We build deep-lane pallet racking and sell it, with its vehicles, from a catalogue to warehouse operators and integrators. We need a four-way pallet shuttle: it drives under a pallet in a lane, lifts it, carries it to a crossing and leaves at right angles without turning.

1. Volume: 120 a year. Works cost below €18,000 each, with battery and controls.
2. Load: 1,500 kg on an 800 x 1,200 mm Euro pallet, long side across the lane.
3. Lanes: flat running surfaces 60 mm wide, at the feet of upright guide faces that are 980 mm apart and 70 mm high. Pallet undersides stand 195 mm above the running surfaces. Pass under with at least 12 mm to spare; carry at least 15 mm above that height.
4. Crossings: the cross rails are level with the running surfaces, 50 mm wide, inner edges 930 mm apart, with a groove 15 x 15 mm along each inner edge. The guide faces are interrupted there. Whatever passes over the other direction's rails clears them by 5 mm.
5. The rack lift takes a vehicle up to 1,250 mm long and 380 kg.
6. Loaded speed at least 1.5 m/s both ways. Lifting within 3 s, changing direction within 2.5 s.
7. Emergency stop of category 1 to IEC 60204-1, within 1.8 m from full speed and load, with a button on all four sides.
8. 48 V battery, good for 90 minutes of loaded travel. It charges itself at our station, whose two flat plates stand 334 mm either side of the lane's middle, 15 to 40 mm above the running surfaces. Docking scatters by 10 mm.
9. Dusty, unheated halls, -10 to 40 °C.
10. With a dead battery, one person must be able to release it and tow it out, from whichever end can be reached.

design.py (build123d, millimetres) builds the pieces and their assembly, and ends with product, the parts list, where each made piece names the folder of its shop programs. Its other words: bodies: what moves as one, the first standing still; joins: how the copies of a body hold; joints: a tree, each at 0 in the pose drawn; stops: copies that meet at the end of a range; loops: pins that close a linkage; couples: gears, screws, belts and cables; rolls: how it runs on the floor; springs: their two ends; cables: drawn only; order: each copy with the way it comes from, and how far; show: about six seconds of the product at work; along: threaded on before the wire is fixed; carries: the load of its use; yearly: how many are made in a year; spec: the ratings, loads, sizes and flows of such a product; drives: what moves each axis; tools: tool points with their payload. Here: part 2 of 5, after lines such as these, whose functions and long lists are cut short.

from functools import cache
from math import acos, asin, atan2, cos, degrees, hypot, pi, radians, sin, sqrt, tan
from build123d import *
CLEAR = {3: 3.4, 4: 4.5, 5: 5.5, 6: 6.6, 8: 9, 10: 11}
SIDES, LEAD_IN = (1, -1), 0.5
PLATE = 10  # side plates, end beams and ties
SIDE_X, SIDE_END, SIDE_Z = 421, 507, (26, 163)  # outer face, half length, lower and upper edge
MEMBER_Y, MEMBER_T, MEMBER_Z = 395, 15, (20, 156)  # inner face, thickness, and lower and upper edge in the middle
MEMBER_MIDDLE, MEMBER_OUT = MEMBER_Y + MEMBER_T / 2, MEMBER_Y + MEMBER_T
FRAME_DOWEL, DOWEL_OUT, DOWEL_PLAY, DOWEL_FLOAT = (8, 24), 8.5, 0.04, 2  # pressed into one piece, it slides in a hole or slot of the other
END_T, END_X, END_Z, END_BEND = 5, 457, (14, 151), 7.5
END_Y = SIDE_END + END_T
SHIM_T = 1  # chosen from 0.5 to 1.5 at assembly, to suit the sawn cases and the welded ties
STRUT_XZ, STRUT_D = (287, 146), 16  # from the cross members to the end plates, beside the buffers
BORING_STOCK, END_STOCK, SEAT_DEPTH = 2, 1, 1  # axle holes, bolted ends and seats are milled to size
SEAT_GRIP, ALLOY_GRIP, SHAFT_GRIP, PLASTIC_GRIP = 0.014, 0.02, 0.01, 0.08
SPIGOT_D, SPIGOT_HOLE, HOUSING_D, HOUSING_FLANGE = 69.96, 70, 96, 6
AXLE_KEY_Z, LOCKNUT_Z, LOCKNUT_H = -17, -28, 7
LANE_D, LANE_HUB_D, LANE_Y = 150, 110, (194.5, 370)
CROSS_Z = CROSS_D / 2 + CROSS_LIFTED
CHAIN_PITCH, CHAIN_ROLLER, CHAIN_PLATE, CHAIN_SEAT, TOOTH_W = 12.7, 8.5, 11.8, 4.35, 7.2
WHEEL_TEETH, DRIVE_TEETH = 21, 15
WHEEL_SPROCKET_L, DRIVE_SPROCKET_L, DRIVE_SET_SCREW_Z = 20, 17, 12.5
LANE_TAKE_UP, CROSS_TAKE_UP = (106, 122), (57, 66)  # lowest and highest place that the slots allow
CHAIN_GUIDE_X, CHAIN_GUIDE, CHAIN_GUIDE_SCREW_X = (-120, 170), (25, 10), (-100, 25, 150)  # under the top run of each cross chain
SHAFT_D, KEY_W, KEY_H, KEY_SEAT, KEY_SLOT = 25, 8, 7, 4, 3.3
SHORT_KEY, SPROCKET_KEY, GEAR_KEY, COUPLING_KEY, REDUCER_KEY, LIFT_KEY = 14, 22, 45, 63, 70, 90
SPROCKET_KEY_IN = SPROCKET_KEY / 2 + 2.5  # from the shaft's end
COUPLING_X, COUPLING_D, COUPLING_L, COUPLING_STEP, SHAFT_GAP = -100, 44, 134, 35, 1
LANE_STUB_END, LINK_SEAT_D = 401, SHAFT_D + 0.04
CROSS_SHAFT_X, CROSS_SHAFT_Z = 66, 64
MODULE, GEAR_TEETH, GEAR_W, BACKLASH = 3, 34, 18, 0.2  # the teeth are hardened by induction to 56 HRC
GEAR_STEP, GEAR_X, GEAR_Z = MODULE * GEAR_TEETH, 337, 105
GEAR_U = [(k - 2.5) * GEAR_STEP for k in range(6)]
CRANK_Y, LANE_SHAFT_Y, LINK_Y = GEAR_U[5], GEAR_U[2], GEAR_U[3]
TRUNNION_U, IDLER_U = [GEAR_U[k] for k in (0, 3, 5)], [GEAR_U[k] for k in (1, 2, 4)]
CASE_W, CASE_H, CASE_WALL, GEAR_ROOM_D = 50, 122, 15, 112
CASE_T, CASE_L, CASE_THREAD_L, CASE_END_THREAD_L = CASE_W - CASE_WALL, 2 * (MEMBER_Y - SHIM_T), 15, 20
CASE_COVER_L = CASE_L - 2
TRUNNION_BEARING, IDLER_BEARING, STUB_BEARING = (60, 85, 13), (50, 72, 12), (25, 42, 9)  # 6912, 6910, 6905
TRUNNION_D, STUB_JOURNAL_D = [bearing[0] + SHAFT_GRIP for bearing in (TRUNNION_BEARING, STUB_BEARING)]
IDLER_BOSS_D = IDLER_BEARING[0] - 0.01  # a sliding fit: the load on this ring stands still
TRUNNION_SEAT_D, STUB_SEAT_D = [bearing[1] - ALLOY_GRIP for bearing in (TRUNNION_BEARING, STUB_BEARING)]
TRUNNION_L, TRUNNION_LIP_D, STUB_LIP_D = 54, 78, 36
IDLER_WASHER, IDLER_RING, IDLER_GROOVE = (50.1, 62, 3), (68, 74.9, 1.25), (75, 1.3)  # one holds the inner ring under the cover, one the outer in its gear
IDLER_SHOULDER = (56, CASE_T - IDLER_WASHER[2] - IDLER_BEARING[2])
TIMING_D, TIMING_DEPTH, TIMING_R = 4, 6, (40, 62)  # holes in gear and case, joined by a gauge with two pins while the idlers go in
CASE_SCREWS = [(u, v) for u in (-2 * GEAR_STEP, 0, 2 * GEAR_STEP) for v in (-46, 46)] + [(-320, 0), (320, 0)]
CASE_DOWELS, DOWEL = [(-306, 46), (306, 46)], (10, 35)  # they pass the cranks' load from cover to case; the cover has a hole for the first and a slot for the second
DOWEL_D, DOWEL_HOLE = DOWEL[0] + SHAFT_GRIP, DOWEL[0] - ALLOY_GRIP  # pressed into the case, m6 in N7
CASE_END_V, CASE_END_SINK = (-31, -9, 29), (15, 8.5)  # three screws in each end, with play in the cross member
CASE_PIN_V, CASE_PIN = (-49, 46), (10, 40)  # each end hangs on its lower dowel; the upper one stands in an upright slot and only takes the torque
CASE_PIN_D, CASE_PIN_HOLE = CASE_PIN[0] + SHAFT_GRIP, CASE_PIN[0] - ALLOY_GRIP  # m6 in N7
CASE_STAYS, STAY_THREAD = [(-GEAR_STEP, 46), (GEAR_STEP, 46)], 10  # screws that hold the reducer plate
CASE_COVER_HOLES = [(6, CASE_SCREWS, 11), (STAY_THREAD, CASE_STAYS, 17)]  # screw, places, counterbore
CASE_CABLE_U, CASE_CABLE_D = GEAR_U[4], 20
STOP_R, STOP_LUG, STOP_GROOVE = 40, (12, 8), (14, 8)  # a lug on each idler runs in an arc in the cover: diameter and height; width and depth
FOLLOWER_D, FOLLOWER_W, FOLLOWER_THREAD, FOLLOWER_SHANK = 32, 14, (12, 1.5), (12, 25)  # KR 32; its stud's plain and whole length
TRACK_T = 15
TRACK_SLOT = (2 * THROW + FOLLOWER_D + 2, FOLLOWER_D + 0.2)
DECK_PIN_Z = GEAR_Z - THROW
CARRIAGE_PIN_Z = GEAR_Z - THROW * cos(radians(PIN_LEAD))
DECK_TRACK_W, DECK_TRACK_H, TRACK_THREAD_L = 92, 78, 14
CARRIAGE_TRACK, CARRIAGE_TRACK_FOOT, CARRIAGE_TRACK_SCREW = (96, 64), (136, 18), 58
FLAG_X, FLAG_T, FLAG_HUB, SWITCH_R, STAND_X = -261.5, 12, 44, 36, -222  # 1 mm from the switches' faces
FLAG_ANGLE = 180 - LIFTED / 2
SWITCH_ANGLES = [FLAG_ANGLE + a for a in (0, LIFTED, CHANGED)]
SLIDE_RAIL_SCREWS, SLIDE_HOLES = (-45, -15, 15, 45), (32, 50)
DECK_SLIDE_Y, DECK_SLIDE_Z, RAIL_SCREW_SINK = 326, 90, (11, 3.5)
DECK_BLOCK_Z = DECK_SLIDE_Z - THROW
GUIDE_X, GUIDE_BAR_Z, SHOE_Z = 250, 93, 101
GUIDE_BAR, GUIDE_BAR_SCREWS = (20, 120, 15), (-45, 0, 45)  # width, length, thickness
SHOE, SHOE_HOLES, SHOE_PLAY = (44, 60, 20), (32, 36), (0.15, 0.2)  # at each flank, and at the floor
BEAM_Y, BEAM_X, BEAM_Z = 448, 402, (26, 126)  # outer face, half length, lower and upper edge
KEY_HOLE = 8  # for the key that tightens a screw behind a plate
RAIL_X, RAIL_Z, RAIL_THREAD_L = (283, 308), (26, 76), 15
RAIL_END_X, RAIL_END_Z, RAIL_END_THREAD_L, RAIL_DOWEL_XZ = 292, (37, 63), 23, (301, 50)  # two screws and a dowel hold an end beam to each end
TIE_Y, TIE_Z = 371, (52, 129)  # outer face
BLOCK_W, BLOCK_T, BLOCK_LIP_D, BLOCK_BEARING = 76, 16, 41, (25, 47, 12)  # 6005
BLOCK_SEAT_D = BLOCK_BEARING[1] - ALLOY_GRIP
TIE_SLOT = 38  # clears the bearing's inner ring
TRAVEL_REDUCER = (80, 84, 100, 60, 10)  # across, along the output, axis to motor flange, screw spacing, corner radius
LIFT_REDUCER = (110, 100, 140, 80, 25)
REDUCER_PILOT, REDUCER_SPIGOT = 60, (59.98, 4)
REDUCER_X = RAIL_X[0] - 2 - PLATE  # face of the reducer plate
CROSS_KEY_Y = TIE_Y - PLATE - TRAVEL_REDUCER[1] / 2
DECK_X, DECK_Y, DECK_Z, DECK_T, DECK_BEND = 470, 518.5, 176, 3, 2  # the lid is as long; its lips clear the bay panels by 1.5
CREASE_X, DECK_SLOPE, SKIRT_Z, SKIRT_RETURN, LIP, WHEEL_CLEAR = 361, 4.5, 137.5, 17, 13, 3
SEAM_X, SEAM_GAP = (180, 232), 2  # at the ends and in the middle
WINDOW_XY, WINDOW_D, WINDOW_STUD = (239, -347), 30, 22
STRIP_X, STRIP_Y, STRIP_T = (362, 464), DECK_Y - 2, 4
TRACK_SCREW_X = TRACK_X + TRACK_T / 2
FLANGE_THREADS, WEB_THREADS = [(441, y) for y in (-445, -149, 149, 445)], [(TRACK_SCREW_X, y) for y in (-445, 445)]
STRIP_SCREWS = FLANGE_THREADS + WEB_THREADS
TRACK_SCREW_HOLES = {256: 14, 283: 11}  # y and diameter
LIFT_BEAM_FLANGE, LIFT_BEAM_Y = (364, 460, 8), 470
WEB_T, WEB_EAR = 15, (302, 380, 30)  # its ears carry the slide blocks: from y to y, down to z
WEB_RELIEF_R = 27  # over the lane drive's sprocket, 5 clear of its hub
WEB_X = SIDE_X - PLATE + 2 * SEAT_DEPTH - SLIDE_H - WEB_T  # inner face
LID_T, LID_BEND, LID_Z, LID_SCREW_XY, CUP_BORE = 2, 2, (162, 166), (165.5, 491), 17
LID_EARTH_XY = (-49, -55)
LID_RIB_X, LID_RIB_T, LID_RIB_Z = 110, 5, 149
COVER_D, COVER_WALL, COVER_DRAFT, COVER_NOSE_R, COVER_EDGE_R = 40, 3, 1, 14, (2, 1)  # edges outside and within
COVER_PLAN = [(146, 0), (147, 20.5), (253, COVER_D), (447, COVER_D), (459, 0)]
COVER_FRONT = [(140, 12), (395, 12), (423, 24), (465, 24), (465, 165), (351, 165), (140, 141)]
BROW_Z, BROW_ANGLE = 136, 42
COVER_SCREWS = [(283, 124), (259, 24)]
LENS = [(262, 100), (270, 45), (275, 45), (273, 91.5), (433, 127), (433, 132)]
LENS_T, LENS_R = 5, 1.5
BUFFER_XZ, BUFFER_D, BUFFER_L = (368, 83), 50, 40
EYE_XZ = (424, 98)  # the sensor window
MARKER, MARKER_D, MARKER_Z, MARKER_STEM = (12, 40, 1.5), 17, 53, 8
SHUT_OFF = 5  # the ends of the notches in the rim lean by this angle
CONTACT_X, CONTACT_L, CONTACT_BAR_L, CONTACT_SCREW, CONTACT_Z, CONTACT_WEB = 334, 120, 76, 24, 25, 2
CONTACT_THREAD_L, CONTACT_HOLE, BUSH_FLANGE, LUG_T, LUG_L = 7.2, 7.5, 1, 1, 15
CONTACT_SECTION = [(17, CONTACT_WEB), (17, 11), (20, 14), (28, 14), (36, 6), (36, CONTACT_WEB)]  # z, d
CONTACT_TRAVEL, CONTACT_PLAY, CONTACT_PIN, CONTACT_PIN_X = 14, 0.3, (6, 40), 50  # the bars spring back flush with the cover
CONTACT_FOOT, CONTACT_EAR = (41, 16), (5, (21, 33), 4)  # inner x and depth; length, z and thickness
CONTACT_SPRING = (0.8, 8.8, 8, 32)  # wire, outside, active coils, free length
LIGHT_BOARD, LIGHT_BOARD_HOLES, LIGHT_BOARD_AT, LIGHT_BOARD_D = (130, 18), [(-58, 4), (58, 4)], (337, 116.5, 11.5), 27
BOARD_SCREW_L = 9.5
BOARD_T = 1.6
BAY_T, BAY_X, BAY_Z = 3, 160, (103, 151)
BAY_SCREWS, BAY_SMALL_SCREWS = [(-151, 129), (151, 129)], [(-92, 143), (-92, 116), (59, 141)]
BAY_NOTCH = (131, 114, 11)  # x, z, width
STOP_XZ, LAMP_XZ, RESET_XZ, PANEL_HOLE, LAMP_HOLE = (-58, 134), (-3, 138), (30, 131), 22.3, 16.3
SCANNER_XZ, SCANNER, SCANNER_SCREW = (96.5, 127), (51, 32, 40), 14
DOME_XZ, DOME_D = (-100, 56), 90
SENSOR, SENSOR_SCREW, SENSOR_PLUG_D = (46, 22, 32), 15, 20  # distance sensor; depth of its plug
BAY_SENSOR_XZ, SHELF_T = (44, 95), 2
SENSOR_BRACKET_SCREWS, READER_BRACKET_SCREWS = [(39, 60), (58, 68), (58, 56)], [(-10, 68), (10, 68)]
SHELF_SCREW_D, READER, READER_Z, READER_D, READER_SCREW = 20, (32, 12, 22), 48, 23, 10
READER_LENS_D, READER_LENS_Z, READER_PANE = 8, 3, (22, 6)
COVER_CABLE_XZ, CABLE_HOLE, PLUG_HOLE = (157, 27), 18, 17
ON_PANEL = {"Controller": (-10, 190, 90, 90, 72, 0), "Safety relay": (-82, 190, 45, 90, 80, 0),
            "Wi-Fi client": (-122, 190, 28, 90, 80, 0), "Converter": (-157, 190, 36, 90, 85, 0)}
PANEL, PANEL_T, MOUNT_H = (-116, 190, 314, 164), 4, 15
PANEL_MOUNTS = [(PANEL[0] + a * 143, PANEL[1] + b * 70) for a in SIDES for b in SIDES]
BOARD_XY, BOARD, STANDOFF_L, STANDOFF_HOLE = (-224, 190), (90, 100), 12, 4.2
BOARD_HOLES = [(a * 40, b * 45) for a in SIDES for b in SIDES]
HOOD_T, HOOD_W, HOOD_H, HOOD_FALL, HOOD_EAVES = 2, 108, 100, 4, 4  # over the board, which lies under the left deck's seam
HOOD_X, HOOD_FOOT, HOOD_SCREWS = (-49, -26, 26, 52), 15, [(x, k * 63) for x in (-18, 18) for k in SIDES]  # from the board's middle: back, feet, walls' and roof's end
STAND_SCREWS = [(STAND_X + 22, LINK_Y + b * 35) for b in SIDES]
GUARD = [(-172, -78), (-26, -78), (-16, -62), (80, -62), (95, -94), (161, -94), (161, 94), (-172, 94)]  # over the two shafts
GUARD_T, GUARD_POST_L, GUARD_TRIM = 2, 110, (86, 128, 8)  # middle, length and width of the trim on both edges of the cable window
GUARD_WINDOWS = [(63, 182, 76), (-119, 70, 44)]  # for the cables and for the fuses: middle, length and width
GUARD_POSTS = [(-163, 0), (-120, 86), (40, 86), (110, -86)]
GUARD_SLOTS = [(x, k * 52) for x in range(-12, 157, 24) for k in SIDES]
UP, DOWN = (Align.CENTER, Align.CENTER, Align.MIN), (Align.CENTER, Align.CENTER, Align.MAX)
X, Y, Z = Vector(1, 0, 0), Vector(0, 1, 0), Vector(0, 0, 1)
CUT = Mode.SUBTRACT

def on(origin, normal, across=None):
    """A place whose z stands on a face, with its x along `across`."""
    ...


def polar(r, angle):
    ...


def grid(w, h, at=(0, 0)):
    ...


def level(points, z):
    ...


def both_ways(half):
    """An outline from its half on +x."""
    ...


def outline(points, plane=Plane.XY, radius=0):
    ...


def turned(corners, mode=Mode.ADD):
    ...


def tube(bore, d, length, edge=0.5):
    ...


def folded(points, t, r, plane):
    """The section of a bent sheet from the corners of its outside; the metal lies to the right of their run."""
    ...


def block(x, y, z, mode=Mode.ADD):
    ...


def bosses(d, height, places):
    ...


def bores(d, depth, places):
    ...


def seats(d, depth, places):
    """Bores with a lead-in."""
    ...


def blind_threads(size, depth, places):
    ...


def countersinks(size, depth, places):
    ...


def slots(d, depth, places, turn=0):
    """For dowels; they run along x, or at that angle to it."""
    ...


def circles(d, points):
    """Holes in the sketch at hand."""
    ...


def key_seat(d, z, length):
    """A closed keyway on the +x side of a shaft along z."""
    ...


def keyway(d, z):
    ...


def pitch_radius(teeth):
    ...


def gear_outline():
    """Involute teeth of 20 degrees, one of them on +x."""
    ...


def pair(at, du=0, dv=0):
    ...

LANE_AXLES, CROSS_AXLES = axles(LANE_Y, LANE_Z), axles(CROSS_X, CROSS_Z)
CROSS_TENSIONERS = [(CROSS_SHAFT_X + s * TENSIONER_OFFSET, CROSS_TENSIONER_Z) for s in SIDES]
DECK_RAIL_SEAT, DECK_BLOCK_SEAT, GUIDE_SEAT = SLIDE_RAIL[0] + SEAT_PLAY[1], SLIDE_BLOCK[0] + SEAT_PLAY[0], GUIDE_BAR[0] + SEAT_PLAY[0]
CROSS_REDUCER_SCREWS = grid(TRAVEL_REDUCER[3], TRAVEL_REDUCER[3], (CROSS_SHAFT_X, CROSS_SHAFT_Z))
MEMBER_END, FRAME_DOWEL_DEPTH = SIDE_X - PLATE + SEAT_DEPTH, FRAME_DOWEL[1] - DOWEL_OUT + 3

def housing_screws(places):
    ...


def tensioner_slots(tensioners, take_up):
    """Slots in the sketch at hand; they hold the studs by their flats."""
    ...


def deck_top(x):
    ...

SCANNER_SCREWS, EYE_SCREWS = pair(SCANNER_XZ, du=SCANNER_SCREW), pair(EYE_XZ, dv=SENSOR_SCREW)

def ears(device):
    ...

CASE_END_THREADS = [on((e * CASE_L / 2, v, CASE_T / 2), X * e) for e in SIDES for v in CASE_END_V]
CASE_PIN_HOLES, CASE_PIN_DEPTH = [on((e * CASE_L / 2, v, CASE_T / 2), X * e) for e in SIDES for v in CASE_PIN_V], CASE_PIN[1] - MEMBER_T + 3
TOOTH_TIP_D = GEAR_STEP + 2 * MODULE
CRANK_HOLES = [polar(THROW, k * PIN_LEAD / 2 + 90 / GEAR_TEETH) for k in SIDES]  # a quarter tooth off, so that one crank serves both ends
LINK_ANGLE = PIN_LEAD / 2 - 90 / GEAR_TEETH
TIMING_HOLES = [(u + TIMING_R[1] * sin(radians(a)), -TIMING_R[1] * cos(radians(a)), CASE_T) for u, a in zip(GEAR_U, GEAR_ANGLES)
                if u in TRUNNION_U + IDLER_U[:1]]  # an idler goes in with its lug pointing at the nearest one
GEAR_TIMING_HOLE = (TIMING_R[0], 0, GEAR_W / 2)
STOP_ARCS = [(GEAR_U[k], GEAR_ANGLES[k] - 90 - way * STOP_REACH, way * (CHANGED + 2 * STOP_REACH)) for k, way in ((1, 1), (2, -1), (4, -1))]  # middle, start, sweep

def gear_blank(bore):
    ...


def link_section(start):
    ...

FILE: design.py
def lane_section(start, collar):
    return [(0, start), (SHAFT_D, start, 1), (SHAFT_D, STUB_JOURNALS[0]), (STUB_JOURNAL_D, STUB_JOURNALS[0]), *collar,
            (STUB_JOURNAL_D, STUB_JOURNALS[1]), (SHAFT_D, STUB_JOURNALS[1]), (SHAFT_D, LANE_STUB_END, 1), (0, LANE_STUB_END)]


IDLER_SEAT_D, IDLER_SEAT_Z = IDLER_BEARING[1] - SEAT_GRIP, [IDLER_SHOULDER[1] - CASE_W / 2 + w for w in (0, IDLER_BEARING[2])]
IDLER_GROOVE_Z = (IDLER_SEAT_Z[0], IDLER_SEAT_Z[0] - IDLER_GROOVE[1])
IDLER = [(IDLER_SEAT_D, -GEAR_W / 2, 0.5), (TOOTH_TIP_D, -GEAR_W / 2), (TOOTH_TIP_D, GEAR_W / 2), (66, GEAR_W / 2), (66, IDLER_SEAT_Z[1]), (IDLER_SEAT_D, IDLER_SEAT_Z[1]),
         (IDLER_SEAT_D, IDLER_GROOVE_Z[0]), (IDLER_GROOVE[0], IDLER_GROOVE_Z[0]), (IDLER_GROOVE[0], IDLER_GROOVE_Z[1]), (IDLER_SEAT_D, IDLER_GROOVE_Z[1])]
STUB_COLLAR = (GEAR_X - CASE_W / 2 + CASE_WALL, GEAR_X + CASE_W / 2 - CASE_WALL)
STUB_JOURNALS = (STUB_COLLAR[0] - STUB_BEARING[2], STUB_COLLAR[1] + STUB_BEARING[2])  # their outer ends
# A long shaft in the right gearbox and a stub in the left one meet in a coupling; z runs outward from the shuttle's middle
SHAFT_START, STUB_START = COUPLING_X + SHAFT_GAP / 2, SHAFT_GAP / 2 - COUPLING_X
LINK_SECTION, LINK_STUB = link_section(SHAFT_START), link_section(STUB_START)
LANE_SECTION = lane_section(SHAFT_START, [])
LANE_STUB = lane_section(STUB_START, [(STUB_JOURNAL_D, STUB_COLLAR[0]), (29, STUB_COLLAR[0]), (29, STUB_COLLAR[1]), (STUB_JOURNAL_D, STUB_COLLAR[1])])
CROSS_SHAFT_END = BEAM_Y + LOCKNUT_Z + DRIVE_SPROCKET_L
CROSS_SEAT = (SHAFT_D + SHAFT_GRIP, PLATE - TIE_Y, PLATE - TIE_Y + BLOCK_BEARING[2])  # for the 6005 bearing
CROSS_SHAFT = [(0, -CROSS_SHAFT_END), (SHAFT_D, -CROSS_SHAFT_END, 0.3), (SHAFT_D, CROSS_SEAT[1]), CROSS_SEAT[:2], CROSS_SEAT[::2], (SHAFT_D, CROSS_SEAT[2]),
               (SHAFT_D, CROSS_SHAFT_END, 0.3), (0, CROSS_SHAFT_END)]
LANE_SPROCKET_X = SIDE_X + LOCKNUT_Z + TOOTH_W  # its toothed face, which looks outward
SHAFT_END_KEY, STUB_END_KEY = (COUPLING_STEP + COUPLING_X, COUPLING_KEY), (COUPLING_STEP - COUPLING_X, COUPLING_KEY)  # middle and length
LINK_KEYS = [SHAFT_END_KEY, (REDUCER_X - LIFT_REDUCER[1] / 2, LIFT_KEY), (GEAR_X, GEAR_KEY)]
LINK_STUB_KEYS = [STUB_END_KEY, (-FLAG_X - FLAG_T / 2, SHORT_KEY), LINK_KEYS[-1]]
LANE_KEYS = [SHAFT_END_KEY, (REDUCER_X - TRAVEL_REDUCER[1] / 2, REDUCER_KEY), (LANE_STUB_END - SPROCKET_KEY_IN, SPROCKET_KEY)]
LANE_STUB_KEYS = [STUB_END_KEY, LANE_KEYS[-1]]
CROSS_SHAFT_KEYS = [(CROSS_KEY_Y, REDUCER_KEY)] + [(e * (CROSS_SHAFT_END - SPROCKET_KEY_IN), SPROCKET_KEY) for e in SIDES]
COUPLING = tube(SHAFT_D, COUPLING_D, COUPLING_L, 1)
COUPLING_SET_SCREWS = [on((0, COUPLING_D / 2, COUPLING_L / 2 + k * COUPLING_STEP), Y) for k in SIDES]
STAY_L = GEAR_X - CASE_W / 2 - REDUCER_X - PLATE
PLATE_STAY = tube(CLEAR[STAY_THREAD], 24, STAY_L)
REDUCER_SCREWS = {6: grid(TRAVEL_REDUCER[3], TRAVEL_REDUCER[3], (LANE_SHAFT_Y, GEAR_Z)), 8: grid(LIFT_REDUCER[3], LIFT_REDUCER[3] - 20, (LINK_Y, GEAR_Z))}
STAY_SCREWS = [(u, GEAR_Z + v) for u, v in CASE_STAYS]
REDUCER_AXES = [(LANE_SHAFT_Y, GEAR_Z), (LINK_Y, GEAR_Z)]


def row(us, z):
    return [(u, 0, z) for u in us]


@cache
def make_gear_case():
    """z = 0 is its outer face. The idlers run on three bosses; the lane shaft passes through one, a cable through another."""
    with BuildPart() as part:
        Box(CASE_L, CASE_H, CASE_T, align=UP)
        bores(GEAR_ROOM_D, CASE_T - CASE_WALL, row(GEAR_U, CASE_T))
        bosses(IDLER_SHOULDER[0], IDLER_SHOULDER[1], row(IDLER_U, 0))
        bosses(IDLER_BOSS_D, CASE_T, row(IDLER_U, 0))
        chamfer([e for e in part.edges().group_by(Axis.Z)[-1].filter_by(GeomType.CIRCLE) if e.radius < GEAR_STEP / 2], LEAD_IN)
        seats(TRUNNION_SEAT_D, TRUNNION_BEARING[2], row(TRUNNION_U, CASE_WALL))
        bores(TRUNNION_LIP_D, CASE_WALL, row(TRUNNION_U, CASE_WALL))
        seats(STUB_SEAT_D, CASE_T - CASE_WALL + STUB_BEARING[2], row([LANE_SHAFT_Y], CASE_T))
        bores(STUB_LIP_D, CASE_T, row([LANE_SHAFT_Y], CASE_T))
        bores(CASE_CABLE_D, CASE_T, row([CASE_CABLE_U], CASE_T))
        bores(CLEAR[STAY_THREAD], CASE_T, level(CASE_STAYS, CASE_T))
        bores(DOWEL_HOLE, CASE_T, level(CASE_DOWELS, CASE_T))
        blind_threads(6, CASE_THREAD_L, level(CASE_SCREWS, CASE_T))
        blind_threads(8, CASE_END_THREAD_L, CASE_END_THREADS)
        bores(CASE_PIN_HOLE, CASE_PIN_DEPTH, CASE_PIN_HOLES)
        bores(TIMING_D, TIMING_DEPTH, TIMING_HOLES)
    return part.part


@cache
def make_gear_cover():
    """z = 0 is its outer face; the seats open toward -z, and so do three arcs, whose ends stop the idlers' lugs."""
    inside = lambda points: [on((u, v, -CASE_WALL), -Z) for u, v in points]
    with BuildPart() as part:
        Box(CASE_COVER_L, CASE_H, CASE_WALL, align=DOWN)
        seats(TRUNNION_SEAT_D, TRUNNION_BEARING[2], inside((u, 0) for u in TRUNNION_U))
        bores(TRUNNION_LIP_D, CASE_WALL, row(TRUNNION_U, 0))
        seats(STUB_SEAT_D, STUB_BEARING[2], inside([(LANE_SHAFT_Y, 0)]))
        bores(STUB_LIP_D, CASE_WALL, row([LANE_SHAFT_Y], 0))
        bores(CASE_CABLE_D, CASE_WALL, row([CASE_CABLE_U], 0))
        bores(DOWEL[0] + DOWEL_PLAY, CASE_WALL, CASE_DOWELS[:1])
        slots(DOWEL[0], CASE_WALL, CASE_DOWELS[1:])
        for size, points, d in CASE_COVER_HOLES:
            bores(CLEAR[size], CASE_WALL, points)
            bores(d, size + 0.5, points)
        with BuildSketch(Plane.XY.offset(-CASE_WALL)):
            for u, start, sweep in STOP_ARCS:
                with BuildLine(mode=Mode.PRIVATE) as arc:
                    CenterArc((u, 0), STOP_R, start, sweep)
                SlotArc(arc.wire(), STOP_GROOVE[0])
        extrude(amount=STOP_GROOVE[1], mode=CUT)
    return part.part


@cache
def make_case_shim():
    with BuildPart() as part:
        with BuildSketch():
            RectangleRounded(CASE_T, CASE_H, 2)
            circles(CLEAR[10], [(0, v) for v in CASE_END_V + CASE_PIN_V])
        extrude(amount=SHIM_T)
    return part.part


@cache
def make_crank_gear():
    """Gear, journals and crank in one: a cam follower screws into each face, and sits in the reamed mouth of its thread."""
    with BuildPart() as part:
        turned(gear_blank(0))
        extrude(gear_outline(), TRUNNION_L, both=True, mode=Mode.INTERSECT)
        bores(FOLLOWER_THREAD[0], TRUNNION_L, level(CRANK_HOLES, TRUNNION_L / 2))
        bores(TIMING_D, TIMING_DEPTH, [GEAR_TIMING_HOLE])
    return part.part


@cache
def make_link_gear():
    with BuildPart() as part:
        turned(gear_blank(SHAFT_D))
        extrude(gear_outline(), TRUNNION_L, both=True, mode=Mode.INTERSECT)
        keyway(SHAFT_D, (-TRUNNION_L / 2, TRUNNION_L / 2))
        bores(TIMING_D, TIMING_DEPTH, [GEAR_TIMING_HOLE])
    return part.part


@cache
def make_idler_gear():
    """Its lug is an end stop of the lift."""
    with BuildPart() as part:
        turned(IDLER)
        extrude(gear_outline(), GEAR_W, mode=Mode.INTERSECT)
        bosses(*STOP_LUG, [(STOP_R, 0, GEAR_W / 2)])
    return part.part


def keyed_shaft(section, keys):
    with BuildPart() as part:
        turned(section)
        for z, length in keys:
            key_seat(SHAFT_D, z, length)
    return part.part


@cache
def make_link_stub():
    return keyed_shaft(LINK_STUB, LINK_STUB_KEYS)


@cache
def make_lane_stub():
    return keyed_shaft(LANE_STUB, LANE_STUB_KEYS)


@cache
def make_link_shaft():
    return keyed_shaft(LINK_SECTION, LINK_KEYS)


@cache
def make_lane_shaft():
    return keyed_shaft(LANE_SECTION, LANE_KEYS)


@cache
def make_cross_shaft():
    return keyed_shaft(CROSS_SHAFT, CROSS_SHAFT_KEYS)


@cache
def make_coupling():
    with BuildPart() as part:
        turned(COUPLING)
        keyway(SHAFT_D, (0, COUPLING_L))
        bores(6, COUPLING_D / 2, COUPLING_SET_SCREWS)
    return part.part


@cache
def reducer_plate_blank():
    with BuildPart() as part:
        with BuildSketch() as plate:
            Polygon(*both_ways([(106, GEAR_Z - 44), (118, GEAR_Z + 28), (118, GEAR_Z + 59)]), align=None)
            fillet(plate.vertices(), 8)
            circles(REDUCER_PILOT - BORING_STOCK, REDUCER_AXES)
        extrude(amount=PLATE)
    return part.part


@cache
def make_reducer_plate():
    """Takes the reducers' torque to the right gearbox. Its pilots are bored at the shafts' spacing; it finds its place on them before the stays are tightened."""
    with BuildPart() as part:
        add(reducer_plate_blank())
        seats(REDUCER_PILOT, PLATE, [on((u, v, 0), -Z) for u, v in REDUCER_AXES])
        for size, points in (REDUCER_SCREWS | {STAY_THREAD: STAY_SCREWS}).items():
            bores(size, PLATE, level(points, PLATE))
    return part.part


@cache
def make_plate_stay():
    with BuildPart() as part:
        turned(PLATE_STAY)
    return part.part


DECK_TRACK_THREADS = [on((y - CRANK_Y, DECK_TRACK_H / 2, TRACK_T / 2), Y) for y in TRACK_SCREW_HOLES]
CARRIAGE_TRACK_HOLES = [on((k * CARRIAGE_TRACK_SCREW, CARRIAGE_TRACK_FOOT[1], TRACK_T / 2), Y) for k in SIDES]
CARRIAGE_SLOT_V = CARRIAGE_PIN_Z - RAIL_Z[1]


@cache
def make_deck_track():
    """Props the lifting beam on a roller; the tipping moment goes from the beam straight to the slides."""
    with BuildPart() as part:
        with BuildSketch():
            RectangleRounded(DECK_TRACK_W, DECK_TRACK_H, 5)
            SlotOverall(*TRACK_SLOT, mode=CUT)
        extrude(amount=TRACK_T)
        blind_threads(8, TRACK_THREAD_L, DECK_TRACK_THREADS)
    return part.part


@cache
def make_carriage_track():
    (w, h), (foot_w, foot_h) = CARRIAGE_TRACK, CARRIAGE_TRACK_FOOT
    with BuildPart() as part:
        with BuildSketch() as plate:
            Polygon(*both_ways([(foot_w / 2, 0), (foot_w / 2, foot_h), (w / 2, foot_h), (w / 2, h)]), align=None)
            fillet(plate.vertices().group_by(Axis.Y)[-1], 16)
            fillet([v for v in plate.vertices().group_by(Axis.Y)[1] if abs(v.X) < foot_w / 2], 3)
            with Locations((0, CARRIAGE_SLOT_V)):
                SlotOverall(*TRACK_SLOT, mode=CUT)
        extrude(amount=TRACK_T)
        bores(CLEAR[8], foot_h, CARRIAGE_TRACK_HOLES)
    return part.part


FLAG_SET_SCREW = on((-FLAG_HUB / 2, 0, FLAG_T / 2), -X)
SWITCHES = [(LINK_Y + SWITCH_R * sin(radians(a)), GEAR_Z - SWITCH_R * cos(radians(a))) for a in SWITCH_ANGLES]
STAND_T, STAND_W, STAND_FOOT, STAND_TOP = 3, 90, 32, GEAR_Z + 24


@cache
def flag_blank():
    with BuildPart() as part:
        with BuildSketch() as plate:
            Circle(FLAG_HUB / 2)
            Rectangle(SWITCH_R + 6, 10, rotation=FLAG_ANGLE - LINK_ANGLE, align=(Align.MIN, Align.CENTER))
            fillet([v for v in plate.vertices() if abs(Vector(v).length - FLAG_HUB / 2) < 1e-6 and v.Y > 1], 6)
        extrude(amount=FLAG_T)
    return part.part


@cache
def make_flag():
    """Keyed to the link stub, so that its finger needs no setting."""
    with BuildPart() as part:
        add(flag_blank())
        bores(SHAFT_D, FLAG_T, [(0, 0, FLAG_T)])
        keyway(SHAFT_D, (0, FLAG_T))
        bores(5, FLAG_HUB / 2, [FLAG_SET_SCREW])
    return part.part


@cache
def make_switch_stand():
    """Stands on the tray, open at the top for the link shaft."""
    floor = MEMBER_Z[0]
    with BuildPart() as part:
        extrude(folded([(STAND_FOOT, 0), (0, 0), (0, STAND_TOP - floor)], STAND_T, 3, Plane.XZ), STAND_W / 2, both=True)
        with BuildSketch(Plane.YZ):
            with Locations((0, GEAR_Z - floor + 20)):
                SlotOverall(72, 32, rotation=90)
            with Locations(*[(y - LINK_Y, z - floor) for y, z in SWITCHES]):
                Circle(4)
        extrude(amount=STAND_T, mode=CUT)
        bores(CLEAR[5], STAND_T, [(x - STAND_X, y - LINK_Y, STAND_T) for x, y in STAND_SCREWS])
    return part.part


# ---------------------------------------------------------------- carriage

CARRIAGE_TRACK_X = RAIL_X[1] - TRACK_T / 2
RAIL_THREADS = [(CARRIAGE_TRACK_X - sum(RAIL_X) / 2, e * CRANK_Y + k * CARRIAGE_TRACK_SCREW, RAIL_Z[1] - RAIL_Z[0]) for e in SIDES for k in SIDES]
RAIL_END, RAIL_MIDDLE = BEAM_Y - PLATE, sum(RAIL_X) / 2
RAIL_END_THREADS = [on((RAIL_END_X - RAIL_MIDDLE, e * RAIL_END, z - RAIL_Z[0]), Y * e) for e in SIDES for z in RAIL_END_Z]
RAIL_END_DOWELS = [on((RAIL_DOWEL_XZ[0] - RAIL_MIDDLE, e * RAIL_END, RAIL_DOWEL_XZ[1] - RAIL_Z[0]), Y * e) for e in SIDES]
BEAM_SCREWS, BEAM_DOWELS = [(s * RAIL_END_X, z) for s in SIDES for z in RAIL_END_Z], pair((0, RAIL_DOWEL_XZ[1]), du=RAIL_DOWEL_XZ[0])
TIE_SCREWS = [p for s in SIDES for p in grid(*SHOE_HOLES, (s * GUIDE_X, SHOE_Z))]
SHOE_GROOVE = (GUIDE_BAR[0] + 2 * SHOE_PLAY[0], TIE_Y + SHIM_T + SHOE[2] - (MEMBER_Y + SEAT_DEPTH - GUIDE_BAR[2]) + SHOE_PLAY[1])  # width, depth
GUIDE_BAR_THREADS = [(0, v, GUIDE_BAR[2]) for v in GUIDE_BAR_SCREWS]
BLOCK_THREADS = grid(TRAVEL_REDUCER[3], TRAVEL_REDUCER[3])
CHAIN_GUIDE_Z = CROSS_Z + pitch_radius(WHEEL_TEETH) - CHAIN_PLATE / 2 - 0.2 - CHAIN_GUIDE[1] / 2
CHAIN_GUIDE_SCREWS = [(x, CHAIN_GUIDE_Z) for x in CHAIN_GUIDE_SCREW_X]
CHAIN_GUIDE_THREADS = [(x, 0, CHAIN_GUIDE[0] / 2) for x in CHAIN_GUIDE_SCREW_X]


@cache
def make_carriage_rail():
    with BuildPart() as part:
        Box(RAIL_X[1] - RAIL_X[0], 2 * RAIL_END, RAIL_Z[1] - RAIL_Z[0], align=UP)
        blind_threads(8, RAIL_THREAD_L, RAIL_THREADS)
        blind_threads(10, RAIL_END_THREAD_L, RAIL_END_THREADS)
        bores(FRAME_DOWEL[0], FRAME_DOWEL_DEPTH, RAIL_END_DOWELS)
    return part.part


@cache
def make_tie():
    """Welded on both rails; carries two guide shoes and one end of the cross shaft."""
    (low, top), lobe = TIE_Z, BLOCK_W / 2 + 2
    half = [(RAIL_X[0], low), (RAIL_X[0], RAIL_Z[1]), (RAIL_X[1] - 4, RAIL_Z[1]), (RAIL_X[1] - 4, top - 30), (280, top), (220, top), (195, top - 23)]
    with BuildPart() as part:
        with BuildSketch():
            Polygon(*both_ways(half), align=None)
            with Locations((CROSS_SHAFT_X, CROSS_SHAFT_Z)):
                RectangleRounded(2 * lobe, 2 * lobe, 6)
            with Locations((CROSS_SHAFT_X, CROSS_SHAFT_Z - lobe)):
                SlotOverall(2 * lobe + TIE_SLOT, TIE_SLOT, rotation=90, mode=CUT)
            circles(CLEAR[6], CROSS_REDUCER_SCREWS)
            circles(CLEAR[5], TIE_SCREWS)
        extrude(amount=PLATE)
    return part.part


@cache
def make_guide_bar():
    with BuildPart() as part:
        Box(*GUIDE_BAR, align=UP)
        bores(6, GUIDE_BAR[2], GUIDE_BAR_THREADS)
    return part.part


@cache
def make_guide_shoe():
    """z = 0 is its back. It is set to its bar with feeler gauges, and only leads the carriage sideways: the four followers carry it."""
    (_, length, t), (width, depth) = SHOE, SHOE_GROOVE
    with BuildPart() as part:
        Box(*SHOE, align=UP)
        block((-width / 2, width / 2), (-length, length), (t - depth, t), CUT)
        bores(5, t, level(grid(*SHOE_HOLES), t))
    return part.part


@cache
def make_slide_shim():
    with BuildPart() as part:
        with BuildSketch():
            RectangleRounded(*SHOE[:2], 2)
            circles(CLEAR[6], grid(*SHOE_HOLES))
        extrude(amount=SHIM_T)
    return part.part


@cache
def end_beam_blank():
    low, top = BEAM_Z
    with BuildPart() as part:
        with BuildSketch():
            Polygon(*both_ways([(BEAM_X - 14, low), (BEAM_X, low + 14), (BEAM_X, top - 14), (BEAM_X - 14, top), (175, top), (163, top - 8)]), align=None)
            with Locations(*pair((0, top), du=STRUT_XZ[0])):
                RectangleRounded(STRUT_D + 12, 16, 5, mode=CUT)
            circles(SPIGOT_HOLE - BORING_STOCK, CROSS_AXLES)
            tensioner_slots(CROSS_TENSIONERS, CROSS_TAKE_UP)
            with Locations((-95, CROSS_Z - 8)):
                SlotOverall(110, 40, mode=CUT)
        extrude(amount=PLATE)
    return part.part


@cache
def make_end_beam():
    """Bolted to the ends of both rails; one dowel stands in a hole, the other in a slot."""
    with BuildPart() as part:
        add(end_beam_blank())
        for d, points in ((SPIGOT_HOLE, CROSS_AXLES), (6, housing_screws(CROSS_AXLES)), (KEY_HOLE, CROSS_REDUCER_SCREWS), (CLEAR[4], CHAIN_GUIDE_SCREWS),
                          (CLEAR[10], BEAM_SCREWS), (FRAME_DOWEL[0] + DOWEL_PLAY, BEAM_DOWELS[:1])):
            bores(d, PLATE, level(points, PLATE))
        slots(FRAME_DOWEL[0], PLATE, level(BEAM_DOWELS[1:], PLATE))
    return part.part


@cache
def make_chain_guide():
    """Carries the top run clear of the tensioners; its ends are ramps."""
    (left, right), (width, height) = CHAIN_GUIDE_X, CHAIN_GUIDE
    with BuildPart() as part:
        half = height / 2
        extrude(outline([(left - half, -half), (right + half, -half), (right - half, half), (left + half, half)]), width / 2, both=True)
        bores(4, width, CHAIN_GUIDE_THREADS)
    return part.part


@cache
def make_bearing_block():
    with BuildPart() as part:
        with BuildSketch():
            RectangleRounded(BLOCK_W, BLOCK_W, 8)
            circles(BLOCK_LIP_D, [(0, 0)])
            circles(6, BLOCK_THREADS)
        extrude(amount=-BLOCK_T)
        seats(BLOCK_SEAT_D, BLOCK_BEARING[2], [(0, 0, 0)])
    return part.part


# ---------------------------------------------------------------- decks and lid

DECK_UNDER = DECK_Z - DECK_T
TRACK_SCREWS = [(TRACK_SCREW_X, e * y) for e in SIDES for y in TRACK_SCREW_HOLES]

SLOPE = Plane((CREASE_X, 0, DECK_Z), x_dir=(cos(radians(DECK_SLOPE)), 0, sin(radians(DECK_SLOPE))), z_dir=(-sin(radians(DECK_SLOPE)), 0, cos(radians(DECK_SLOPE))))
WEB_Z = (DECK_PIN_Z + DECK_TRACK_H / 2, DECK_UNDER - LIFT_BEAM_FLANGE[2])
WEB_HOLES = [on((y, WEB_Z[1], x - WEB_X), Y) for x, y in TRACK_SCREWS]
WEB_SCREWS = [p for e in SIDES for p in grid(*SLIDE_HOLES, (e * DECK_SLIDE_Y, DECK_BLOCK_Z))]
WEB_SEAT_TOP, WEB_SEAT_R = WEB_Z[0] + 10, 7
LID_X = [x - SEAM_GAP / 2 for x in SEAM_X]


def down_slope(x):
    return (x - CREASE_X) / cos(radians(DECK_SLOPE))


def lid_top(y):
    return LID_Z[1] - (LID_Z[1] - LID_Z[0]) * abs(y) / DECK_Y


WINDOW_STUDS = pair((down_slope(WINDOW_XY[0]), WINDOW_XY[1]), dv=WINDOW_STUD)
LID_EARTH = on((*LID_EARTH_XY, lid_top(LID_EARTH_XY[1])), (0, LID_Z[0] - LID_Z[1], DECK_Y), X)
CUP_H = round(lid_top(LID_SCREW_XY[1]) - LID_T - END_Z[1] - 0.1, 1)
CUP_FLOOR, CUP_HOLE = 3, 6.6  # the hole leaves the M5 screw 0.8 each way
LID_CUP = [(CUP_HOLE, 0), (22, 0, 0.5), (22, CUP_H), (CUP_BORE, CUP_H), (CUP_BORE, CUP_FLOOR), (CUP_HOLE, CUP_FLOOR)]


def track_screw_holes(t, z):
    for y, d in TRACK_SCREW_HOLES.items():
        bores(d, t, level(pair((TRACK_SCREW_X, 0), dv=y), z))


@cache
def web_blank():
    (low, top), (start, end, foot) = WEB_Z, WEB_EAR
    half = [(start, low), (start, foot), (end - 26, foot), (end, low - 26), (end, low), (LIFT_BEAM_Y - 50, low), (LIFT_BEAM_Y, top - 8), (LIFT_BEAM_Y, top)]
    with BuildPart() as part:
        with BuildSketch() as plate:
            Polygon(*both_ways(half), align=None)
            fillet([v for v in plate.vertices() if abs(v.Y - low) < 1e-6 and abs(v.X) < end + 1], 4)
            with Locations(*[(y, top) for _, y in WEB_THREADS]):
                RectangleRounded(16, 16, 4, mode=CUT)  # room for the tips of two strip screws
            circles(2 * WEB_RELIEF_R, pair((0, GEAR_Z), du=LANE_SHAFT_Y))  # both, so that one beam serves either side
        extrude(amount=WEB_T)
    return part.part


@cache
def make_lifting_beam():
    """The web of a welded tee; z = 0 is its inner face. Two ears carry the slide blocks, and its ends rise to pass over the carriage."""
    with BuildPart() as part:
        add(web_blank())
        with BuildSketch(Plane.XY.offset(WEB_T)):
            with Locations(*pair((0, 0), du=DECK_SLIDE_Y)):
                RectangleRounded(DECK_BLOCK_SEAT, 2 * WEB_SEAT_TOP, WEB_SEAT_R)
        extrude(amount=-SEAT_DEPTH, mode=CUT)
        bores(CLEAR[5], WEB_T, level(WEB_SCREWS, WEB_T))
        bores(CLEAR[8], WEB_Z[1] - WEB_Z[0], WEB_HOLES)
    return part.part


@cache
def make_beam_flange():
    *width, t = LIFT_BEAM_FLANGE
    with BuildPart() as part:
        block(width, (-LIFT_BEAM_Y, LIFT_BEAM_Y), (0, t))
        bores(5, t, level(STRIP_SCREWS, t))
        countersinks(8, t, level(TRACK_SCREWS, t))
    return part.part


@cache
def make_deck_panel():
    length, (end, middle) = DECK_Y - DECK_T, [x + SEAM_GAP / 2 for x in SEAM_X]
    with BuildPart() as part:
        extrude(folded([(end, deck_top(end)), (CREASE_X, DECK_Z), (DECK_X, DECK_Z), (DECK_X, SKIRT_Z)], DECK_T, DECK_BEND, Plane.XZ), length, both=True)
        with BuildSketch(SLOPE):
            Polygon((down_slope(end), -length), (down_slope(middle), 0), (down_slope(end), length), (-300, 0), align=None)
            with Locations((down_slope(WINDOW_XY[0]), WINDOW_XY[1])):
                Circle(WINDOW_D / 2)
            with Locations(*WINDOW_STUDS):
                Circle(1.5)  # for the sensor's studs
        extrude(amount=2 * DECK_T, both=True, mode=CUT)
        bores(LANE_D + 2 * WHEEL_CLEAR, DECK_T, [on((DECK_X, y, z), X) for y, z in LANE_AXLES])
        bores(CLEAR[5], DECK_T, level(STRIP_SCREWS, DECK_Z))
        track_screw_holes(DECK_T, DECK_Z)
    return part.part


@cache
def make_deck_end():
    """Closes the end of a deck panel."""
    inner, corner = SEAM_X[0] + SEAM_GAP / 2, DECK_X - SKIRT_RETURN
    with BuildPart() as part:
        with BuildSketch() as plate:
            Polygon((inner, deck_top(inner)), (inner, deck_top(inner) - LIP), (CREASE_X, DECK_Z - LIP), (corner, DECK_Z - LIP), (corner, SKIRT_Z),
                    (DECK_X, SKIRT_Z), (DECK_X, DECK_Z), (CREASE_X, DECK_Z), align=None)
            fillet(plate.vertices().group_by(Axis.X)[-1].sort_by(Axis.Y)[-1], DECK_T + DECK_BEND)
        extrude(amount=DECK_T)
    return part.part


@cache
def make_strip():
    with BuildPart() as part:
        block(STRIP_X, (-STRIP_Y, STRIP_Y), (0, STRIP_T))
        countersinks(5, STRIP_T, level(STRIP_SCREWS, STRIP_T))
        track_screw_holes(STRIP_T, STRIP_T)
    return part.part


@cache
def make_lid():
    low, flat = LID_Z[0] - LIP + 0.5, DECK_Y - LID_T - LID_BEND - 1
    with BuildPart() as part:
        extrude(folded([(-DECK_Y, low), (-DECK_Y, LID_Z[0]), (0, LID_Z[1]), (DECK_Y, LID_Z[0]), (DECK_Y, low)], LID_T, LID_BEND, Plane.YZ), LID_X[1], both=True)
        plan = both_ways([(LID_X[0], -DECK_Y - 1), (LID_X[0], -flat), (LID_X[1], -1), (LID_X[1], 1), (LID_X[0], flat), (LID_X[0], DECK_Y + 1)])
        extrude(outline(plan), DECK_Z, mode=Mode.INTERSECT)
        bores(CUP_BORE, 20, level(grid(2 * LID_SCREW_XY[0], 2 * LID_SCREW_XY[1]), DECK_Z))
        bores(CLEAR[5], 2 * LID_T, [LID_EARTH * Pos(Z=LID_T / 2)])
    return part.part


@cache
def make_lid_rib():
    """Both its ends rest on the cross members."""
    end = MEMBER_OUT
    half = [(MEMBER_Y - 12, LID_RIB_Z), (MEMBER_Y - 4, MEMBER_Z[1]), (end, MEMBER_Z[1]), (end, lid_top(end) - LID_T), (0, LID_Z[1] - LID_T)]
    with BuildPart() as part:
        extrude(outline(both_ways(half)), LID_RIB_T)
    return part.part


@cache
def make_lid_cup():
    with BuildPart() as part:
        turned(LID_CUP)
    return part.part


# ---------------------------------------------------------------- covers; x across, y up, z out from the end plate

def cover_side():
    """The place of the marker lamp on the cover's slanted outer wall."""
    (x0, d0), (x1, d1) = COVER_PLAN[-1], COVER_PLAN[-2]
    along = Vector(x1 - x0, 0, d1 - d0).normalized()
    return on(Vector(x0, MARKER_Z, d0) + along * (COVER_D - MARKER_D), Y.cross(along), -along)


LIGHT_BOARD_PLACE = Pos(*LIGHT_BOARD_AT[:2], LIGHT_BOARD_D) * Rot(Z=LIGHT_BOARD_AT[2])
CONTACT_SCREWS = pair((CONTACT_X, CONTACT_Z), du=CONTACT_SCREW)
CONTACT_EDGES = (CONTACT_SECTION[0][0], CONTACT_SECTION[-1][0])
CONTACT_WINDOW = ((CONTACT_X - CONTACT_L / 2, CONTACT_X + CONTACT_L / 2), CONTACT_EDGES)
SPRING_L = COVER_D - CONTACT_FOOT[1]
COVER_SCREW_SEAT = 31
LIGHT_POSTS = [LIGHT_BOARD_PLACE * Pos(*p, BOARD_T) for p in LIGHT_BOARD_HOLES]
COVER_NOTCHES = [(DECK_X, SKIRT_Z - 3, DECK_Y - END_Y + 1), (BAY_X + 2, BAY_Z[0] - 2, 6)]  # for the deck's lip and the bay panel: outer x, lower edge, depth


def crease(solid, edge):
    a, b = [face.normal_at(edge @ 0.5) for face in solid.faces() if edge in face.edges()]
    return a.get_angle(b)


@cache
def cover_body(wall):
    """The faceted outside; with a wall, the room within."""
    with BuildSketch() as front:
        Polygon(*COVER_FRONT, align=None)
        if wall:
            offset(amount=-wall, kind=Kind.INTERSECTION)
    with BuildSketch(Plane.XZ) as plan:
        Polygon(*COVER_PLAN, (COVER_PLAN[-1][0], -COVER_D), (COVER_PLAN[0][0], -COVER_D), align=None)
        fillet(plan.vertices().sort_by_distance((*COVER_PLAN[1], 0))[0], COVER_NOSE_R)
        if wall:
            offset(amount=-wall, kind=Kind.INTERSECTION)
    with BuildPart() as part:
        extrude(front.sketch, COVER_D + 1, taper=COVER_DRAFT)
        extrude(plan.sketch, -DECK_Z, mode=Mode.INTERSECT)
        split(bisect_by=Plane((0, BROW_Z, COVER_D), z_dir=(0, *polar(1, 90 - BROW_ANGLE))).offset(-wall), keep=Keep.BOTTOM)
        sharp = [e for e in part.edges() if e.center().Z > 0.1 and not e.is_interior and crease(part.part, e) > 14]
        fillet(sharp, COVER_EDGE_R[bool(wall)])
    return part.part


def cover_notches(mode):
    for x, low, depth in COVER_NOTCHES:
        extrude(outline([(0, low), (x, low), (x, DECK_Z), (0, DECK_Z)], Plane.XY.offset(depth)), -depth, taper=-SHUT_OFF, mode=mode)


def drafted(d, height, places, mode=Mode.ADD):
    """Bosses and their holes: d at the foot, and widening by 0.6 degrees a side."""
    with Locations(*places):
        Cone(d / 2, d / 2 + height * tan(radians(0.6)), height, align=UP, mode=mode)


@cache
def cover_shell():
    """Open toward the end plate."""
    with BuildPart() as part:
        add(cover_body(0))
        add(cover_body(COVER_WALL), mode=CUT)
        cover_notches(CUT)
        drafted(11, COVER_D - 1, level(COVER_SCREWS, 0))
        x, z = COVER_SCREWS[1]
        extrude(outline([(x - 1, z - 10), (x + 1, z - 10), (x + 1, z - 4), (x - 1, z - 4)]), COVER_D - 2, taper=-0.6)  # a rib from the lower boss to the wall
        drafted(CLEAR[4], COVER_SCREW_SEAT, [on((*p, COVER_SCREW_SEAT), -Z) for p in COVER_SCREWS], CUT)
        drafted(7.5, COVER_D - COVER_SCREW_SEAT, level(COVER_SCREWS, COVER_SCREW_SEAT), CUT)
        drafted(6.5, COVER_D - LIGHT_BOARD_D - BOARD_T - 1, LIGHT_POSTS)
        bores(2.3, BOARD_SCREW_L - BOARD_T + 0.6, [post * Rot(X=180) for post in LIGHT_POSTS])
        block(*[(low - CONTACT_PLAY, high + CONTACT_PLAY) for low, high in CONTACT_WINDOW], (COVER_D - COVER_WALL, COVER_D), CUT)
        bores(BUFFER_D + 1, COVER_WALL, level([BUFFER_XZ], COVER_D))
        with BuildSketch(Plane.XY.offset(COVER_D)):
            add(outline(LENS, radius=LENS_R))
            offset(amount=0.1)
        extrude(amount=-COVER_WALL, mode=CUT)
        bores(MARKER_STEM + 0.2, COVER_WALL, [cover_side()])
    return part.part


@cache
def make_right_cover():
    with BuildPart() as part:
        add(cover_shell())
        with BuildSketch(Plane.XY.offset(COVER_D)):
            with Locations(EYE_XZ):
                RectangleRounded(SENSOR[1] - 1, SENSOR[0] - 6, 2)
        extrude(amount=-COVER_WALL, mode=CUT)
    return part.part


@cache
def make_left_cover():
    with BuildPart() as part:
        add(mirror(cover_shell(), Plane.YZ, mode=Mode.PRIVATE))
    return part.part


@cache
def make_lens():
    with BuildPart() as part:
        extrude(outline(LENS, radius=LENS_R), LENS_T)
    return part.part


@cache
def make_light_board():
    with BuildPart() as part:
        with BuildSketch():
            Rectangle(*LIGHT_BOARD)
            circles(3.2, LIGHT_BOARD_HOLES)
        extrude(amount=BOARD_T)
    return part.part


@cache
def make_contact_holder():
    """z = 0 is the cover's face. It slides on two pins, and its springs press two ears against the cover from within."""
    section, end = [(z, d if d > CONTACT_WEB else -COVER_WALL) for z, d in CONTACT_SECTION], CONTACT_L / 2
    (foot, depth), (ear, ear_z, ear_t) = CONTACT_FOOT, CONTACT_EAR
    with BuildPart() as part:
        extrude(outline(section, Plane.YZ), end, both=True)
        block((-CONTACT_BAR_L / 2 - CONTACT_PLAY, CONTACT_BAR_L / 2 + CONTACT_PLAY), (0, 50), (CONTACT_WEB, 20), CUT)
        for s in SIDES:
            block((s * foot, s * end), CONTACT_EDGES, (-depth, -COVER_WALL))
            block((s * end, s * (end + ear)), ear_z, (-COVER_WALL - ear_t, -COVER_WALL))
        bores(CONTACT_HOLE, CONTACT_WEB + COVER_WALL, level(pair((0, CONTACT_Z), du=CONTACT_SCREW), CONTACT_WEB))
        bores(CONTACT_PIN[0] + 2 * CONTACT_PLAY, CONTACT_PIN[1] - END_T - SPRING_L + CONTACT_TRAVEL, [on((s * CONTACT_PIN_X, CONTACT_Z, -depth), -Z) for s in SIDES])
    return part.part


@cache
def make_contact_spring():
    wire, d, *_ = CONTACT_SPRING
    return make_round(d - 2 * wire, d, SPRING_L)


BUSH_L = BUSH_FLANGE + COVER_WALL + CONTACT_WEB
CONTACT_BUSH = [(CLEAR[4], 0), (11, 0), (11, BUSH_FLANGE), (7, BUSH_FLANGE), (7, BUSH_L, 0.3), (CLEAR[4], BUSH_L)]
CONTACT_THREADS = [on((x, z, CONTACT_WEB), -Z) for x, z in pair((0, CONTACT_Z), du=CONTACT_SCREW)]


@cache
def make_contact_bush():
    """Reaches through the holder, so that lug and bar are clamped metal to metal."""
    with BuildPart() as part:
        turned(CONTACT_BUSH)
    return part.part


@cache
def make_contact_bar():
    with BuildPart() as part:
        extrude(outline(CONTACT_SECTION, Plane.YZ), CONTACT_BAR_L / 2, both=True)
        blind_threads(4, CONTACT_THREAD_L, CONTACT_THREADS)
    return part.part


# ---------------------------------------------------------------- sensor bay and electrics

SENSOR_SHELF_Z = BAY_SENSOR_XZ[1] - SENSOR[1] / 2
SENSOR_SHELF_HOLES = [on((x, SENSOR_SHELF_Z, SHELF_SCREW_D), Y) for x, _ in pair(BAY_SENSOR_XZ, du=SENSOR_SCREW)]
READER_SHELF_HOLES = [on((x, READER_Z, READER_D), Y) for x, _ in pair((0, 0), du=READER_SCREW)]
PANEL_THREADS = [p for device in ON_PANEL.values() for p in ears(device)] + [(BOARD_XY[0] + x, BOARD_XY[1] + y) for x, y in HOOD_SCREWS]
STANDOFFS = [(BOARD_XY[0] + x, BOARD_XY[1] + y) for x, y in BOARD_HOLES]


@cache
def make_bay_panel():
    x, z, width = BAY_NOTCH
    with BuildPart() as part:
        with BuildSketch():
            with Locations((0, sum(BAY_Z) / 2)):
                RectangleRounded(2 * BAY_X, BAY_Z[1] - BAY_Z[0], 3)
            with Locations(*pair((0, z - 10), du=x)):
                SlotOverall(20 + width, width, rotation=90, mode=CUT)
            circles(PANEL_HOLE, [STOP_XZ, RESET_XZ])
            circles(LAMP_HOLE, [LAMP_XZ])
            circles(CABLE_HOLE, [SCANNER_XZ])
            circles(CLEAR[5], BAY_SCREWS)
            circles(CLEAR[4], SCANNER_SCREWS)
            circles(CLEAR[3], BAY_SMALL_SCREWS)
        extrude(amount=BAY_T)
    return part.part


@cache
def make_antenna_plate():
    around = lambda angle: Vector(DOME_XZ) + Vector(polar(DOME_D / 2, angle))
    with BuildPart() as part:
        with BuildSketch() as plate:
            with BuildLine():
                ThreePointArc(around(62), around(180), around(-40))
                Polyline(around(-40), (-40, 47), (20, 58), (34, 50), (70, 50), (70, 80), (-30, 80), around(62))
            make_face()
            fillet(plate.vertices().sort_by_distance((-40, 47, 0))[0], 60)
            circles(LAMP_HOLE, [DOME_XZ])
            circles(CLEAR[4], SENSOR_BRACKET_SCREWS + READER_BRACKET_SCREWS)
        extrude(amount=BAY_T)
    return part.part


@cache
def make_sensor_bracket():
    with BuildPart() as part:
        extrude(folded([(SENSOR_SHELF_Z, SENSOR[2]), (SENSOR_SHELF_Z, 0), (46, 0)], SHELF_T, 2, Plane.YZ), 70)
        extrude(outline([(40, 46), (70, 46), (70, SENSOR_SHELF_Z), (18, SENSOR_SHELF_Z), (18, 74)]), SENSOR[2], mode=Mode.INTERSECT)
        bores(CLEAR[4], SHELF_T, level(SENSOR_BRACKET_SCREWS, SHELF_T) + SENSOR_SHELF_HOLES)
    return part.part


@cache
def make_reader_bracket():
    with BuildPart() as part:
        extrude(folded([(75, 0), (READER_Z - SHELF_T, 0), (READER_Z - SHELF_T, 36)], SHELF_T, 2, Plane.YZ), 18, both=True)
        fillet(part.edges().filter_by(Axis.Y).group_by(Axis.Z)[-1], 4)
        bores(CLEAR[4], SHELF_T, level(READER_BRACKET_SCREWS, SHELF_T))
        bores(CLEAR[3], SHELF_T, READER_SHELF_HOLES)
        bores(READER_LENS_D + 2, SHELF_T, [on((0, READER_Z, READER_D + READER_LENS_Z), Y)])  # the sensor looks down through it
    return part.part


@cache
def make_electrical_plate():
    with BuildPart() as part:
        with BuildSketch():
            with Locations(PANEL[:2]):
                RectangleRounded(*PANEL[2:], 6)
            circles(CLEAR[5], PANEL_MOUNTS)
            circles(4, PANEL_THREADS)
            circles(STANDOFF_HOLE, STANDOFFS)
        extrude(amount=PANEL_T)
    return part.part


@cache
def make_shaft_guard():
    """Keeps cables and fingers off the shafts and their couplings; the cables are tied to its slots."""
    with BuildPart() as part:
        with BuildSketch():
            add(outline(GUARD, radius=5))
            for x, *size in GUARD_WINDOWS:
                with Locations((x, 0)):
                    RectangleRounded(*size, 4, mode=CUT)
            with Locations(*GUARD_SLOTS):
                SlotOverall(9, 4, rotation=90, mode=CUT)
            circles(CLEAR[5], GUARD_POSTS)
        extrude(amount=GUARD_T)
    return part.part


@cache
def make_board_hood():
    """Its roof sheds outward what falls through the seam. It is open only toward the converter, under the lid, where the leads leave."""
    (back, foot, wall, end), half, t = HOOD_X, HOOD_W / 2, HOOD_T
    roof = [(back, HOOD_H / 2), (back, HOOD_H), (end, HOOD_H + (end - back) * tan(radians(HOOD_FALL)))]
    with BuildPart() as part:
        extrude(folded(roof, t, t, Plane.XZ), half + HOOD_EAVES, both=True)
        for k in SIDES:
            block((back, back + 3 * t), (k * (half - 3 * t), k * HOOD_W), (0, 2 * HOOD_H), CUT)
        extrude(folded([(wall, -half), (back, -half), (back, half), (wall, half)], t, t, Plane.XY.offset(3 * t)), HOOD_H - 5.5 * t, dir=Z)
        feet = extrude(folded([(half + HOOD_FOOT, 0), (half - t, 0), (half - t, 4 * t)], t, t, Plane.YZ.offset(foot)), wall - foot, dir=X, mode=Mode.PRIVATE)
        add([feet, mirror(feet, Plane.XZ, mode=Mode.PRIVATE)])
        bores(CLEAR[4], t, level(HOOD_SCREWS, t))
    return part.part


@cache
def make_interface_board():
    with BuildPart() as part:
        with BuildSketch():
            Rectangle(*BOARD)
            circles(3.2, BOARD_HOLES)
        extrude(amount=BOARD_T)
    return part.part
